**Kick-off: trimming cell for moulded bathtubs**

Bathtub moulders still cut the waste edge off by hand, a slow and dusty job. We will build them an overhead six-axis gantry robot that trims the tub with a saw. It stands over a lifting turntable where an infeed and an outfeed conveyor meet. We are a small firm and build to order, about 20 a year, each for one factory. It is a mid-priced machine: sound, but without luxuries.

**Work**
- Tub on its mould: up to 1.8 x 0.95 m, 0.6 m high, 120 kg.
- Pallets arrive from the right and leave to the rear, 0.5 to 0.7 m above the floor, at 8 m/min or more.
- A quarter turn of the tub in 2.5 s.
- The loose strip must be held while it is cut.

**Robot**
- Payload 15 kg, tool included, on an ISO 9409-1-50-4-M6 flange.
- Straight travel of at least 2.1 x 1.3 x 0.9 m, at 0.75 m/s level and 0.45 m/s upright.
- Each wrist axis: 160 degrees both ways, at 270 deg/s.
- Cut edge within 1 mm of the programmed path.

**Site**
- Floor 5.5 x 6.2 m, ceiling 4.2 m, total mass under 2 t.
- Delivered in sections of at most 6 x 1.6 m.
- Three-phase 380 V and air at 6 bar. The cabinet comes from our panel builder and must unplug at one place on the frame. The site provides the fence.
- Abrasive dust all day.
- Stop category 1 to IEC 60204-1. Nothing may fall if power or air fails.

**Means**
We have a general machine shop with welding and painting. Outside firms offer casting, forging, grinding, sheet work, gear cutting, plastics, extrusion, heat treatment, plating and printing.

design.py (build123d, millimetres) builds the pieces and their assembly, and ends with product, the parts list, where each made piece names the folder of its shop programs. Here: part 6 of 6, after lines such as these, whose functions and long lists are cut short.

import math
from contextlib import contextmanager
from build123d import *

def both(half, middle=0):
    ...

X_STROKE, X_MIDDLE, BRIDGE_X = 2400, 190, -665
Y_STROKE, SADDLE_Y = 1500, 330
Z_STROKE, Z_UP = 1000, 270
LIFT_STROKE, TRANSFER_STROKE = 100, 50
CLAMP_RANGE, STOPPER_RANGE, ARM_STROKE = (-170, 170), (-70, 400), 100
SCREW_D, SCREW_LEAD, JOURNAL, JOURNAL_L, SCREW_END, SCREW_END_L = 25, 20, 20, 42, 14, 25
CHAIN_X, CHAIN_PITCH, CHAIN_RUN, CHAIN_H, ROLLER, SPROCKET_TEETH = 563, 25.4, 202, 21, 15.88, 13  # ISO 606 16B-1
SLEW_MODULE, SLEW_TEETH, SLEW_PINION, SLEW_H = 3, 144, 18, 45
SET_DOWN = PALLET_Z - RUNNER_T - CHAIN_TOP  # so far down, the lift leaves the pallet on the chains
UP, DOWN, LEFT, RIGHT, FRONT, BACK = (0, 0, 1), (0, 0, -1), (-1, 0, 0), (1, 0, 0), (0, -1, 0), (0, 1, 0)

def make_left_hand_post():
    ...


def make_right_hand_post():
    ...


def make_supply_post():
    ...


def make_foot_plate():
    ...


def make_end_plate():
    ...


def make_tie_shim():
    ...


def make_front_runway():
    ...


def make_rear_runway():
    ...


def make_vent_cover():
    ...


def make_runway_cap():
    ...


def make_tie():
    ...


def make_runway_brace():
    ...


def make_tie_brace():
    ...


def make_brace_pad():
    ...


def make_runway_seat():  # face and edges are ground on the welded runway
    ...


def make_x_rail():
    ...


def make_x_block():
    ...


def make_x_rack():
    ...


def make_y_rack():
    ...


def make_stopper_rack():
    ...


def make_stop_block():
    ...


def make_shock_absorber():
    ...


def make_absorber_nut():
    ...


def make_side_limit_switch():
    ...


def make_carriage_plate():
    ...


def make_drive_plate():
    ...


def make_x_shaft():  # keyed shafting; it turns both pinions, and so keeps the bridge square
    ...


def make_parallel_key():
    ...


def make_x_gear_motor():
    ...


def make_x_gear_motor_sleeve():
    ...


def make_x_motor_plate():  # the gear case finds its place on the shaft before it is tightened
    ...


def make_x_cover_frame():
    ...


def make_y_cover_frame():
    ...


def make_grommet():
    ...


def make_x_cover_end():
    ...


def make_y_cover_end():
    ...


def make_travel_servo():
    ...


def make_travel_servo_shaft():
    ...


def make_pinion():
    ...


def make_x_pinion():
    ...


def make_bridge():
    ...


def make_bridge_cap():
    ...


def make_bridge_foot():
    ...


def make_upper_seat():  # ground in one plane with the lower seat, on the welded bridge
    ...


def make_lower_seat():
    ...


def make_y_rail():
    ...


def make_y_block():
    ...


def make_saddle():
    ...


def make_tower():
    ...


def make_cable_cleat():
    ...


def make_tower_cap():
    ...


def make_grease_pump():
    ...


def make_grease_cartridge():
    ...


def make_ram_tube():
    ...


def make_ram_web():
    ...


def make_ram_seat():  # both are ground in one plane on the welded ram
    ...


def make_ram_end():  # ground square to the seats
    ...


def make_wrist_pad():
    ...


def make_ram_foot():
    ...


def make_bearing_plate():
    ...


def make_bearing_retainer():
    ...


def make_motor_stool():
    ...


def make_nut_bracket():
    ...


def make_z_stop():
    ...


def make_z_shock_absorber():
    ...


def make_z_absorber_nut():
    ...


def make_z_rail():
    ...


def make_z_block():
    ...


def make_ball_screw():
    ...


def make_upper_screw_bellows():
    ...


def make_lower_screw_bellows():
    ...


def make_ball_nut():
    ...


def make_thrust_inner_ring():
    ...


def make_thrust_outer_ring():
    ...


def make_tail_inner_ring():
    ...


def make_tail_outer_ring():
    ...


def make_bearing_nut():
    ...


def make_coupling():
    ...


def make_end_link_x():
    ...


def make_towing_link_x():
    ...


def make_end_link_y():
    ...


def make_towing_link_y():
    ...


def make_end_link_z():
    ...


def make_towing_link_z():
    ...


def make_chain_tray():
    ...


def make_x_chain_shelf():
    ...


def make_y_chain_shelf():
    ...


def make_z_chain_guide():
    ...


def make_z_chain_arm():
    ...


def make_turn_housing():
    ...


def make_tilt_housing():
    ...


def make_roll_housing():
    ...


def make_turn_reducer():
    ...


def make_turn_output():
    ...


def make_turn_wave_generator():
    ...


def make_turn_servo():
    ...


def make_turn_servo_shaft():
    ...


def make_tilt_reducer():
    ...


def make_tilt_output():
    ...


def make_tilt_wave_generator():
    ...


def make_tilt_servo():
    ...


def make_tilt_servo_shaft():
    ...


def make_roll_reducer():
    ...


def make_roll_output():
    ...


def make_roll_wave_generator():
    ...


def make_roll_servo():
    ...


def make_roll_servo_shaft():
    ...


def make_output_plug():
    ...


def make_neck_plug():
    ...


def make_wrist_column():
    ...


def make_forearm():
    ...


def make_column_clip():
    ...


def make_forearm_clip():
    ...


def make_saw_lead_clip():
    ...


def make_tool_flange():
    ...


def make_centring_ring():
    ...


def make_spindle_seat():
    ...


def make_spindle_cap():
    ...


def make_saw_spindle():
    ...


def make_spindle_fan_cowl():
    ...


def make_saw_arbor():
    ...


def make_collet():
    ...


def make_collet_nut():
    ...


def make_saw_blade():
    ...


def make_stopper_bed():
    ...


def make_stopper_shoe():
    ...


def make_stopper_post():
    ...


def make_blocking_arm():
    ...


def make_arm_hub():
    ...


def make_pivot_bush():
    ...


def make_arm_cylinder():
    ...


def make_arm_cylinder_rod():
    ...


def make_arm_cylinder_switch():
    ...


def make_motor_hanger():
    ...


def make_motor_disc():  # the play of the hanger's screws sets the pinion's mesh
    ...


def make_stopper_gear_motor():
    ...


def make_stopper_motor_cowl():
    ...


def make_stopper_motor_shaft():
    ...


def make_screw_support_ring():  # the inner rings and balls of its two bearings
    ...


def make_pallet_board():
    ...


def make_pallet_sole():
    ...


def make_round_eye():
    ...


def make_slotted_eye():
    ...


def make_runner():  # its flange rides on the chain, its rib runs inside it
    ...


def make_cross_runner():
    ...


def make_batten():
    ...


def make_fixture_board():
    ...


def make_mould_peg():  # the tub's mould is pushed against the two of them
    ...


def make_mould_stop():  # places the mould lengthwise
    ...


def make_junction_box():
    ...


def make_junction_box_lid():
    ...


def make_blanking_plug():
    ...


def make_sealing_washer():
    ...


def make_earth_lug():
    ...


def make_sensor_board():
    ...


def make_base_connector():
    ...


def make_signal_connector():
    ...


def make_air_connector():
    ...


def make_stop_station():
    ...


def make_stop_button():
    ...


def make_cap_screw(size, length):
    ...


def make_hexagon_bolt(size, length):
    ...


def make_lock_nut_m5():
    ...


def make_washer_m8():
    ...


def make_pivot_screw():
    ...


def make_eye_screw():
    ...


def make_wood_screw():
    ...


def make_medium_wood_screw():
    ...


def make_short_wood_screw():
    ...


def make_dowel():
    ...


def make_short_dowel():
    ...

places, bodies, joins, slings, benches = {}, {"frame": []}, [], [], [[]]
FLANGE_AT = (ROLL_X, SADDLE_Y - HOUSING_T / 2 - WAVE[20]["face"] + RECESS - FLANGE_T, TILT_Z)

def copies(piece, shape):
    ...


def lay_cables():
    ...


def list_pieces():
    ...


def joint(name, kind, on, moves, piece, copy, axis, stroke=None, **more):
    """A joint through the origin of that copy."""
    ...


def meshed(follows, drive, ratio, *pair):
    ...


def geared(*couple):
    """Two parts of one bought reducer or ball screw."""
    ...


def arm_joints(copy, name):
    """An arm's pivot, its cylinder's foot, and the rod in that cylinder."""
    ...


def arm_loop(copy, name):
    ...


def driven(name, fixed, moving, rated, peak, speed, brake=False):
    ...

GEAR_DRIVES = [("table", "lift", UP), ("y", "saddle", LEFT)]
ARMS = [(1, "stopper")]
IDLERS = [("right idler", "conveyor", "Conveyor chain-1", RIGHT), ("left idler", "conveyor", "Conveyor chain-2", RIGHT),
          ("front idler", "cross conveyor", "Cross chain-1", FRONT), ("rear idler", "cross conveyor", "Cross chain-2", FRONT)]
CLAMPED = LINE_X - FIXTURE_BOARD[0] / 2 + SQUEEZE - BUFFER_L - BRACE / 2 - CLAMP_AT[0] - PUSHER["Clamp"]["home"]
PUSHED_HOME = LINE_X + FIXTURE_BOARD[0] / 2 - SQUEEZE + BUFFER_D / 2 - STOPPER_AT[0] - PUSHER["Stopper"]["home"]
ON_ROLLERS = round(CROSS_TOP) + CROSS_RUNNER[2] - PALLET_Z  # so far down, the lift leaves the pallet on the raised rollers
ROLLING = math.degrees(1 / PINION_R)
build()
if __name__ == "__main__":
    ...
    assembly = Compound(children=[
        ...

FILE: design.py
        *copies("Screw support ring", make_screw_support_ring()),  # Screw support ring
        *copies("Bearing nut", make_bearing_nut()),  # Bearing nut
        *copies("Coupling", make_coupling()),  # Coupling
        *copies("Travel servo", make_travel_servo()),  # Travel servo
        *copies("Travel servo shaft", make_travel_servo_shaft()),  # Travel servo shaft
        *copies("Arm hub", make_arm_hub()),  # Arm hub
        *copies("Pivot bush", make_pivot_bush()),  # Pivot bush
        *copies("Pivot screw", make_pivot_screw()),  # Pivot screw
        *copies("Arm cylinder rod", make_arm_cylinder_rod()),  # Arm cylinder rod
        *copies("Arm cylinder switch", make_arm_cylinder_switch()),  # Arm cylinder switch
        *copies("Arm cylinder", make_arm_cylinder()),  # Arm cylinder
        *copies("Eye screw", make_eye_screw()),  # Eye screw
        *copies("Stopper bed", make_stopper_bed()),  # Stopper bed
        *copies("Stopper rack", make_stopper_rack()),  # Stopper rack
        *copies("Stopper shoe", make_stopper_shoe()),  # Stopper shoe
        *copies("Stopper post", make_stopper_post()),  # Stopper post
        *copies("Motor hanger", make_motor_hanger()),  # Motor hanger
        *copies("Stopper gear motor", make_stopper_gear_motor()),  # Stopper gear motor
        *copies("Stopper motor cowl", make_stopper_motor_cowl()),  # Stopper motor cowl
        *copies("Stopper motor shaft", make_stopper_motor_shaft()),  # Stopper motor shaft
        *copies("Motor disc", make_motor_disc()),  # Motor disc
        *copies("Pinion", make_pinion()),  # Pinion
        *copies("Blocking arm", make_blocking_arm()),  # Blocking arm
        *copies("Foot plate", make_foot_plate()),  # Foot plate
        *copies("Left hand post", make_left_hand_post()),  # Left hand post
        *copies("End plate", make_end_plate()),  # End plate
        *copies("Right hand post", make_right_hand_post()),  # Right hand post
        *copies("Supply post", make_supply_post()),  # Supply post
        *copies("Front runway", make_front_runway()),  # Front runway
        *copies("Runway seat", make_runway_seat()),  # Runway seat
        *copies("Runway cap", make_runway_cap()),  # Runway cap
        *copies("X cover end", make_x_cover_end()),  # X cover end
        *copies("Rear runway", make_rear_runway()),  # Rear runway
        *copies("Tie", make_tie()),  # Tie
        *copies("Tie shim", make_tie_shim()),  # Tie shim
        *copies("Vent cover", make_vent_cover()),  # Vent cover
        *copies("Runway brace", make_runway_brace()),  # Runway brace
        *copies("Brace pad", make_brace_pad()),  # Brace pad
        *copies("Tie brace", make_tie_brace()),  # Tie brace
        *copies("X rail", make_x_rail()),  # X rail
        *copies("X rack", make_x_rack()),  # X rack
        *copies("X block", make_x_block()),  # X block

        *copies("Stop block", make_stop_block()),  # Stop block
        *copies("Shock absorber", make_shock_absorber()),  # Shock absorber
        *copies("Absorber nut", make_absorber_nut()),  # Absorber nut
        *copies("Carriage plate", make_carriage_plate()),  # Carriage plate
        *copies("Dowel", make_dowel()),  # Dowel
        *copies("X cover frame", make_x_cover_frame()),  # X cover frame
        *copies("Side limit switch", make_side_limit_switch()),  # Side limit switch
        *copies("X shaft", make_x_shaft()),  # X shaft
        *copies("Parallel key", make_parallel_key()),  # Parallel key
        *copies("X gear motor", make_x_gear_motor()),  # X gear motor
        *copies("X gear motor sleeve", make_x_gear_motor_sleeve()),  # X gear motor sleeve
        *copies("Drive plate", make_drive_plate()),  # Drive plate
        *copies("X pinion", make_x_pinion()),  # X pinion
        *copies("Bridge", make_bridge()),  # Bridge
        *copies("Upper seat", make_upper_seat()),  # Upper seat
        *copies("Lower seat", make_lower_seat()),  # Lower seat
        *copies("Bridge cap", make_bridge_cap()),  # Bridge cap
        *copies("Bridge foot", make_bridge_foot()),  # Bridge foot
        *copies("Y cover end", make_y_cover_end()),  # Y cover end
        *copies("X motor plate", make_x_motor_plate()),  # X motor plate
        *copies("X chain shelf", make_x_chain_shelf()),  # X chain shelf
        *copies("Washer M8", make_washer_m8()),  # Washer M8
        *copies("Y rack", make_y_rack()),  # Y rack
        *copies("Y rail", make_y_rail()),  # Y rail
        *copies("Y block", make_y_block()),  # Y block
        *copies("Ram web", make_ram_web()),  # Ram web
        *copies("Ram tube", make_ram_tube()),  # Ram tube
        *copies("Ram seat", make_ram_seat()),  # Ram seat
        *copies("Ram end", make_ram_end()),  # Ram end
        *copies("Wrist pad", make_wrist_pad()),  # Wrist pad
        *copies("Z rail", make_z_rail()),  # Z rail
        *copies("Z block", make_z_block()),  # Z block
        *copies("Ball screw", make_ball_screw()),  # Ball screw
        *copies("Ball nut", make_ball_nut()),  # Ball nut
        *copies("Nut bracket", make_nut_bracket()),  # Nut bracket
        *copies("Upper screw bellows", make_upper_screw_bellows()),  # Upper screw bellows
        *copies("Lower screw bellows", make_lower_screw_bellows()),  # Lower screw bellows
        *copies("Bearing plate", make_bearing_plate()),  # Bearing plate
        *copies("Thrust outer ring", make_thrust_outer_ring()),  # Thrust outer ring
        *copies("Thrust inner ring", make_thrust_inner_ring()),  # Thrust inner ring
        *copies("Bearing retainer", make_bearing_retainer()),  # Bearing retainer
        *copies("Tail outer ring", make_tail_outer_ring()),  # Tail outer ring
        *copies("Tail inner ring", make_tail_inner_ring()),  # Tail inner ring
        *copies("Ram foot", make_ram_foot()),  # Ram foot
        *copies("Motor stool", make_motor_stool()),  # Motor stool
        *copies("Saddle", make_saddle()),  # Saddle
        *copies("Z stop", make_z_stop()),  # Z stop
        *copies("Z shock absorber", make_z_shock_absorber()),  # Z shock absorber
        *copies("Z absorber nut", make_z_absorber_nut()),  # Z absorber nut
        *copies("Y cover frame", make_y_cover_frame()),  # Y cover frame
        *copies("Turn housing", make_turn_housing()),  # Turn housing
        *copies("Turn reducer", make_turn_reducer()),  # Turn reducer
        *copies("Turn output", make_turn_output()),  # Turn output
        *copies("Turn wave generator", make_turn_wave_generator()),  # Turn wave generator
        *copies("Turn servo", make_turn_servo()),  # Turn servo
        *copies("Turn servo shaft", make_turn_servo_shaft()),  # Turn servo shaft
        *copies("Output plug", make_output_plug()),  # Output plug
        *copies("Tilt housing", make_tilt_housing()),  # Tilt housing
        *copies("Tilt reducer", make_tilt_reducer()),  # Tilt reducer
        *copies("Tilt output", make_tilt_output()),  # Tilt output
        *copies("Tilt wave generator", make_tilt_wave_generator()),  # Tilt wave generator
        *copies("Tilt servo", make_tilt_servo()),  # Tilt servo
        *copies("Tilt servo shaft", make_tilt_servo_shaft()),  # Tilt servo shaft
        *copies("Neck plug", make_neck_plug()),  # Neck plug
        *copies("Wrist column", make_wrist_column()),  # Wrist column
        *copies("Short dowel", make_short_dowel()),  # Short dowel
        *copies("Roll housing", make_roll_housing()),  # Roll housing
        *copies("Roll reducer", make_roll_reducer()),  # Roll reducer
        *copies("Roll output", make_roll_output()),  # Roll output
        *copies("Roll wave generator", make_roll_wave_generator()),  # Roll wave generator
        *copies("Roll servo", make_roll_servo()),  # Roll servo
        *copies("Roll servo shaft", make_roll_servo_shaft()),  # Roll servo shaft
        *copies("Forearm", make_forearm()),  # Forearm
        *copies("Column clip", make_column_clip()),  # Column clip
        *copies("Forearm clip", make_forearm_clip()),  # Forearm clip
        *copies("Saw lead clip", make_saw_lead_clip()),  # Saw lead clip
        *copies("Tool flange", make_tool_flange()),  # Tool flange
        *copies("Centring ring", make_centring_ring()),  # Centring ring
        *copies("Spindle seat", make_spindle_seat()),  # Spindle seat
        *copies("Saw spindle", make_saw_spindle()),  # Saw spindle
        *copies("Spindle fan cowl", make_spindle_fan_cowl()),  # Spindle fan cowl
        *copies("Saw arbor", make_saw_arbor()),  # Saw arbor
        *copies("Collet", make_collet()),  # Collet
        *copies("Collet nut", make_collet_nut()),  # Collet nut
        *copies("Saw blade", make_saw_blade()),  # Saw blade
        *copies("Spindle cap", make_spindle_cap()),  # Spindle cap
        *copies("Tower", make_tower()),  # Tower
        *copies("Tower cap", make_tower_cap()),  # Tower cap
        *copies("Grease pump", make_grease_pump()),  # Grease pump
        *copies("Grease cartridge", make_grease_cartridge()),  # Grease cartridge
        *copies("Y chain shelf", make_y_chain_shelf()),  # Y chain shelf
        *copies("Z chain guide", make_z_chain_guide()),  # Z chain guide
        *copies("Cable cleat", make_cable_cleat()),  # Cable cleat
        *copies("Z chain arm", make_z_chain_arm()),  # Z chain arm
        *copies("Chain tray", make_chain_tray()),  # Chain tray
        *copies("Junction box", make_junction_box()),  # Junction box
        *copies("Blanking plug", make_blanking_plug()),  # Blanking plug
        *copies("Sealing washer", make_sealing_washer()),  # Sealing washer
        *copies("Sensor board", make_sensor_board()),  # Sensor board
        *copies("Junction box lid", make_junction_box_lid()),  # Junction box lid
        *copies("Base connector", make_base_connector()),  # Base connector
        *copies("Signal connector", make_signal_connector()),  # Signal connector
        *copies("Air connector", make_air_connector()),  # Air connector
        *copies("Earth lug", make_earth_lug()),  # Earth lug
        *copies("Stop station", make_stop_station()),  # Stop station
        *copies("Stop button", make_stop_button()),  # Stop button
        *copies("End link X", make_end_link_x()),  # End link X
        *copies("Lock nut M5", make_lock_nut_m5()),  # Lock nut M5
        *copies("Towing link X", make_towing_link_x()),  # Towing link X
        *copies("End link Y", make_end_link_y()),  # End link Y
        *copies("Towing link Y", make_towing_link_y()),  # Towing link Y
        *copies("End link Z", make_end_link_z()),  # End link Z
        *copies("Towing link Z", make_towing_link_z()),  # Towing link Z
        *copies("Grommet", make_grommet()),  # Grommet
        *copies("Pallet board", make_pallet_board()),  # Pallet board
        *copies("Runner", make_runner()),  # Runner
        *copies("Short wood screw", make_short_wood_screw()),  # Short wood screw
        *copies("Cross runner", make_cross_runner()),  # Cross runner
        *copies("Pallet sole", make_pallet_sole()),  # Pallet sole
        *copies("Round eye", make_round_eye()),  # Round eye
        *copies("Slotted eye", make_slotted_eye()),  # Slotted eye
        *copies("Batten", make_batten()),  # Batten
        *copies("Wood screw", make_wood_screw()),  # Wood screw
        *copies("Fixture board", make_fixture_board()),  # Fixture board
        *copies("Mould peg", make_mould_peg()),  # Mould peg
        *copies("Mould stop", make_mould_stop()),  # Mould stop
        *copies("Medium wood screw", make_medium_wood_screw()),  # Medium wood screw
        *copies("Cap screw M3x8", make_cap_screw(3, 8)),  # Cap screw M3x8
        *copies("Cap screw M3x16", make_cap_screw(3, 16)),  # Cap screw M3x16
        *copies("Cap screw M4x20", make_cap_screw(4, 20)),  # Cap screw M4x20
        *copies("Cap screw M4x35", make_cap_screw(4, 35)),  # Cap screw M4x35
        *copies("Cap screw M5x8", make_cap_screw(5, 8)),  # Cap screw M5x8
        *copies("Cap screw M5x12", make_cap_screw(5, 12)),  # Cap screw M5x12
        *copies("Cap screw M5x16", make_cap_screw(5, 16)),  # Cap screw M5x16
        *copies("Cap screw M5x20", make_cap_screw(5, 20)),  # Cap screw M5x20
        *copies("Cap screw M5x30", make_cap_screw(5, 30)),  # Cap screw M5x30
        *copies("Cap screw M6x10", make_cap_screw(6, 10)),  # Cap screw M6x10
        *copies("Cap screw M6x12", make_cap_screw(6, 12)),  # Cap screw M6x12
        *copies("Cap screw M6x16", make_cap_screw(6, 16)),  # Cap screw M6x16
        *copies("Cap screw M6x20", make_cap_screw(6, 20)),  # Cap screw M6x20
        *copies("Cap screw M6x22", make_cap_screw(6, 22)),  # Cap screw M6x22
        *copies("Cap screw M6x25", make_cap_screw(6, 25)),  # Cap screw M6x25
        *copies("Cap screw M6x30", make_cap_screw(6, 30)),  # Cap screw M6x30
        *copies("Cap screw M6x40", make_cap_screw(6, 40)),  # Cap screw M6x40
        *copies("Cap screw M6x50", make_cap_screw(6, 50)),  # Cap screw M6x50
        *copies("Cap screw M8x16", make_cap_screw(8, 16)),  # Cap screw M8x16
        *copies("Cap screw M8x20", make_cap_screw(8, 20)),  # Cap screw M8x20
        *copies("Cap screw M8x25", make_cap_screw(8, 25)),  # Cap screw M8x25
        *copies("Cap screw M8x30", make_cap_screw(8, 30)),  # Cap screw M8x30
        *copies("Cap screw M8x35", make_cap_screw(8, 35)),  # Cap screw M8x35
        *copies("Cap screw M8x40", make_cap_screw(8, 40)),  # Cap screw M8x40
        *copies("Cap screw M10x22", make_cap_screw(10, 22)),  # Cap screw M10x22
        *copies("Cap screw M10x30", make_cap_screw(10, 30)),  # Cap screw M10x30
        *copies("Cap screw M12x30", make_cap_screw(12, 30)),  # Cap screw M12x30
        *copies("Cap screw M16x35", make_cap_screw(16, 35)),  # Cap screw M16x35
        *copies("Cap screw M16x100", make_cap_screw(16, 100)),  # Cap screw M16x100
        *copies("Hexagon bolt M8x20", make_hexagon_bolt(8, 20)),  # Hexagon bolt M8x20
        *copies("Hexagon bolt M8x25", make_hexagon_bolt(8, 25)),  # Hexagon bolt M8x25
        *copies("Hexagon bolt M10x30", make_hexagon_bolt(10, 30)),  # Hexagon bolt M10x30
        *copies("Hexagon bolt M10x100", make_hexagon_bolt(10, 100)),  # Hexagon bolt M10x100
    ])

    product = {
        "name": "Six-axis gantry trimming robot with conveyor and turntable",
        "yearly": 20,
        "pieces": list_pieces(),
        "bodies": bodies,
        "joins": joins,
        "joints": [
            joint("x", "slide", "frame", "bridge", "X block", 1, RIGHT, both(X_STROKE / 2, X_MIDDLE - BRIDGE_X)),
            joint("y", "slide", "bridge", "saddle", "Y block", 1, BACK, both(Y_STROKE / 2, -SADDLE_Y)),
            joint("z", "slide", "saddle", "ram", "Z block", 1, UP, (Z_UP - Z_STROKE, Z_UP)),
            joint("turn", "hinge", "ram", "column", "Turn output", 1, UP, both(180)),
            joint("tilt", "hinge", "column", "forearm", "Tilt output", 1, RIGHT, both(180)),
            joint("roll", "hinge", "forearm", "tool", "Roll output", 1, FRONT, both(180)),
            joint("saw", "hinge", "tool", "saw", "Saw blade", 1, UP),
            joint("lift", "slide", "frame", "lift", "Ball bush", 1, UP, (-LIFT_STROKE, 0)),
            joint("table", "hinge", "lift", "table", "Slewing gear ring", 1, UP, after={"clamp": CLAMP_RANGE[0]}),
            joint("pallet", "slide", "table", "pallet", "Locating pin", 1, UP, (0, LIFT_STROKE + ON_ROLLERS), lifts_off=True, comes_out=True),
            joint("transfer", "slide", "frame", "transfer", "Transfer cylinder", 1, UP, (0, TRANSFER_STROKE)),
            joint("clamp", "slide", "frame", "clamp", "Slide block", 1, RIGHT, CLAMP_RANGE),
            joint("stopper", "slide", "frame", "stopper", "Slide block", 5, RIGHT, STOPPER_RANGE),
            *[part for arm in ARMS for part in arm_joints(*arm)],
            joint("conveyor", "hinge", "frame", "conveyor shaft", "Pillow block", 1, RIGHT),
            joint("cross conveyor", "hinge", "frame", "cross shaft", "Flange bearing", 1, FRONT),
            *[joint(name, "hinge", "frame", name, "Idler sprocket", n, axis) for n, (name, _, _, axis) in enumerate(IDLERS, 1)],
            joint("x shaft", "hinge", "bridge", "x shaft", "X gear motor", 1, BACK),
            joint("stopper pinion", "hinge", "stopper", "stopper pinion", "Stopper gear motor", 1, UP),
            joint("clamp screw", "hinge", "frame", "clamp screw", "Screw support", 1, RIGHT),
            joint("z screw", "hinge", "ram", "z screw", "Thrust inner ring", 1, UP),
            *[joint(f"{name} {part}", "hinge", body, f"{name} {part}", "Gearbox", n, axis) for n, (name, body, axis) in enumerate(GEAR_DRIVES, 1) for part in ("pinion", "rotor")],
            *[joint(name.lower() + " rotor", "hinge", body, name.lower() + " rotor", name + " output", 1, axis)
              for name, body, axis in (("Turn", "ram", UP), ("Tilt", "column", RIGHT), ("Roll", "forearm", FRONT))],
        ],
        "stops": [{"joint": "lift", "at": 0, "between": ["Stop collar-1", "Lift base-1"]}],
        "loops": [arm_loop(*arm) for arm in ARMS],
        "couples": [
            meshed("x shaft", "x", ROLLING, "X pinion-1", "X rack-1"),
            meshed("y pinion", "y", ROLLING, "Pinion-2", "Y rack-1"),
            meshed("stopper pinion", "stopper", ROLLING, "Pinion-1", "Stopper rack-1"),
            meshed("table pinion", "table", -SLEW_TEETH / SLEW_PINION, "Table pinion-1", "Slewing gear ring-1"),
            geared("clamp screw", "clamp", -360 / SCREW_LEAD, "Clamp screw-1", "Clamp ball nut-1"),
            *[geared(name + " rotor", name + " pinion", 10, f"Gearbox input-{n}", f"Gearbox output-{n}") for n, (name, _, _) in enumerate(GEAR_DRIVES, 1)],
            geared("z screw", "z", 360 / SCREW_LEAD, "Ball screw-1", "Ball nut-1"),
            *[geared(name.lower() + " rotor", name.lower(), -ratio, name + " wave generator-1", name + " output-1") for name, ratio in (("Turn", 80), ("Tilt", 50), ("Roll", 50))],
            *[{"follows": name, "drive": drive, "between": [f"Idler sprocket-{n}", f"Drive sprocket-{n}"], "belt": chain} for n, (name, drive, chain, _) in enumerate(IDLERS, 1)],
        ],
        "drives": [
            driven("x", "X gear motor-1", "X gear motor sleeve-1", 1400, 4200, 833, True),
            driven("y", "Travel servo-2", "Travel servo shaft-2", 700, 2100, 833, True),
            driven("z", "Braked servo-2", "Braked servo shaft-2", 1130, 3390, 500, True),
            driven("turn", "Turn servo-1", "Turn servo shaft-1", 63, 137, 325, True),
            driven("tilt", "Tilt servo-1", "Tilt servo shaft-1", 39, 98, 400, True),
            driven("roll", "Roll servo-1", "Roll servo shaft-1", 23, 56, 450, True),
            driven("saw", "Saw spindle-1", "Saw arbor-1", 1.2, 1.8, 72000),
            driven("table", "Braked servo-1", "Braked servo shaft-1", 280, 700, 60, True),
            driven("lift", "Lift cylinder-1", "Lift cylinder rod-1", 5400, 6000, 100),  # the sum of this and Lift cylinder-2
            driven("transfer", "Transfer cylinder-1", "Transfer cylinder yoke-1", 3360, 3740, 100),  # the sum of this and Transfer cylinder-2
            driven("clamp", "Travel servo-1", "Travel servo shaft-1", 680, 2000, 400, True),
            driven("stopper", "Stopper gear motor-1", "Stopper motor shaft-1", 680, 750, 200, True),  # its inverter limits the torque, and runs up to 67 Hz
            *[driven(name + " rod", f"Arm cylinder-{n}", f"Arm cylinder rod-{n}", 370, 480, 200) for n, name in ARMS],
            driven("conveyor", "Gearmotor-1", "Gearmotor sleeve-1", 70, 130, 168),
            driven("cross conveyor", "Gearmotor-2", "Gearmotor sleeve-2", 70, 130, 168),
        ],
        "tools": [{"on": "Tool flange-1", "at": list(FLANGE_AT), "payload_kg": 15}],
        "slings": slings,
        "stands": False,
        "mounted": [f"{piece}-{n + 1}" for piece in ("Foot plate", "Anchor foot") for n in range(len(places[piece]))],
        "tolerances": {"together": [["Neck plug", "Tilt housing"], ["Neck plug", "Roll housing"]]},
        # Everything is fed from the cabinet, which is left out, with its breakers and its drives' overload trips.
        # Its leads end at six connectors on the post, no two coded alike. Each motor, encoder and 24 V lead, and each cylinder's pair of hoses, has its own module:
        #   Base connector-1: X, Y, Z, turn, tilt, roll.  Base connector-2: saw, table, clamp, stopper, both conveyors.  Phases on 40 A contacts, brakes on 10 A.
        #   Signal connector-1: encoders of turn, tilt and roll, the bridge's trunk, pump.  Signal connector-2: encoders of X, Y and Z, stop button, the post's trunk.
        #   Signal connector-3: encoders of table, clamp and stopper, both hubs' trunks.  Air connector-1: the five cylinders.
        # Each base connector's earth bar takes its motors' earth cores and its own earth lead, to a screw on the post and on the lift base;
        #   each moving link, and the cross conveyor, is earthed through its motor's lead.
        # 230 V three-phase from the cabinet's transformer through eight servo drives, 7 mm leads of 4 x 1.0 mm2 with a brake pair, 6 mm encoder leads (5 V 0.2 A):
        #   X: 7.5 A, 22 A peak for under a second, 8 mm lead of 4 x 1.5 mm2, X chain.  Y: 4 A, 12 A peak, X and Y chains.  Z: 4.4 A, 13 A peak, both chains and a free loop.
        #   Turn 4 A, tilt 2.8 A, roll 1.6 A: all three chains.  Table 4.4 A, clamp 4 A: along the floor.
        # 380 V from four inverters: saw 5 A, all three chains; conveyor and cross conveyor 1.1 A each, stopper 0.5 A with its encoder lead, along the floor.
        # 24 V 10 A: nine brakes of 0.5 to 0.8 A, each on its drive's brake output; grease pump 0.4 A; two sensor boards, fused at 0.5 A.
        #   The bridge's board takes the Y and Z limits; the post's takes the X limits and, over the slip ring, the table's two sensors.
        #   The two hubs on the lift base take the conveyors' five sensors and the cylinders' ten reed switches. All four trunks go to the controller's inputs.
        # The stop button's two NC contacts and the limit switches go to the safety relay, for a stop of category 1 (IEC 60204-1): the drives brake at peak
        #   torque (X in 26 mm, Y in 17) and the inverter stops the saw on its resistor; then torque is taken off, the brakes set, and the valves shut.
        #   In a power cut the spring brakes set at once, and stop X in about 80 mm.
        # Air at 6 bar from the cabinet's valves: two hoses to each of the five cylinders, 8 mm for lift and transfer, 6 mm for the stopper's arm.
        #   If it fails, the check valves in their fittings hold them all.
        # The cross chains run while the rollers are up and the lift is down. The stopper's arm comes down behind the pallet and pushes it on to the clamp's pad,
        #   where two sensors see its soles; that releases the lift. The line's chains take it away to the rear, while lift and rollers are down and the stopper's arm is up.
        # The table turns, and the saw starts, only while the lift's upper switches and both table sensors are made; to turn, the rollers are down, the clamp is back, and the stopper is at 0 with its arm up.
        #   It is lowered only at 0. A pallet that comes the wrong way round has no soles for the sensors, and no eyes over the pins.
        # Saw and chains are open: the cell needs the site's fence.
        # The pump feeds the ball nut; the lines to the ball blocks and racks are left off
        "cables": lay_cables(),
        "order": benches[0],
        "show": [
            {"move": {"stopper": STOPPER_RANGE[1] / 2, "clamp": CLAMPED, "transfer": TRANSFER_STROKE, "lift": ON_ROLLERS}, "seconds": 1},
            {"move": {"lift": -LIFT_STROKE, "pallet": LIFT_STROKE + ON_ROLLERS, "cross conveyor": 3 * 360 / SPROCKET_TEETH, "stopper rod": ARM_STROKE}, "seconds": 1},
            {"move": {"stopper": PUSHED_HOME}, "seconds": 0.5},
            {"move": {"lift": ON_ROLLERS, "pallet": 0}, "seconds": 1},
            {"move": {"lift": 0, "transfer": 0}, "seconds": 0.5},
            {"move": {"x": 100, "y": -620, "z": -350, "turn": 90}, "seconds": 1},
            {"move": {"x": 1400, "saw": -3600}, "seconds": 1.8},
            {"move": {"y": -100, "turn": 170, "tilt": 30, "roll": 25, "saw": -5400, "stopper rod": 0}, "seconds": 1},
            {"move": {"z": 100, "turn": 0, "tilt": 0, "roll": 0, "clamp": CLAMP_RANGE[0], "stopper": 0}, "seconds": 1},
            {"move": {"table": 90}, "seconds": 1.5},
            {"move": {"x": 0, "y": 0, "z": 0, "table": 0}, "seconds": 1.8},
            {"move": {"lift": -SET_DOWN, "clamp": 0}, "seconds": 0.5},
            {"move": {"lift": -LIFT_STROKE, "pallet": LIFT_STROKE - SET_DOWN}, "seconds": 0.6},
            {"move": {"conveyor": -3 * 360 / SPROCKET_TEETH}, "seconds": 0.6},
        ],
        "carries": [{"on": ["Fixture board-1"], "newtons": 1200}],  # a tub on its mould
        "spec": {"grams": 1500000, "volts": 380},
    }
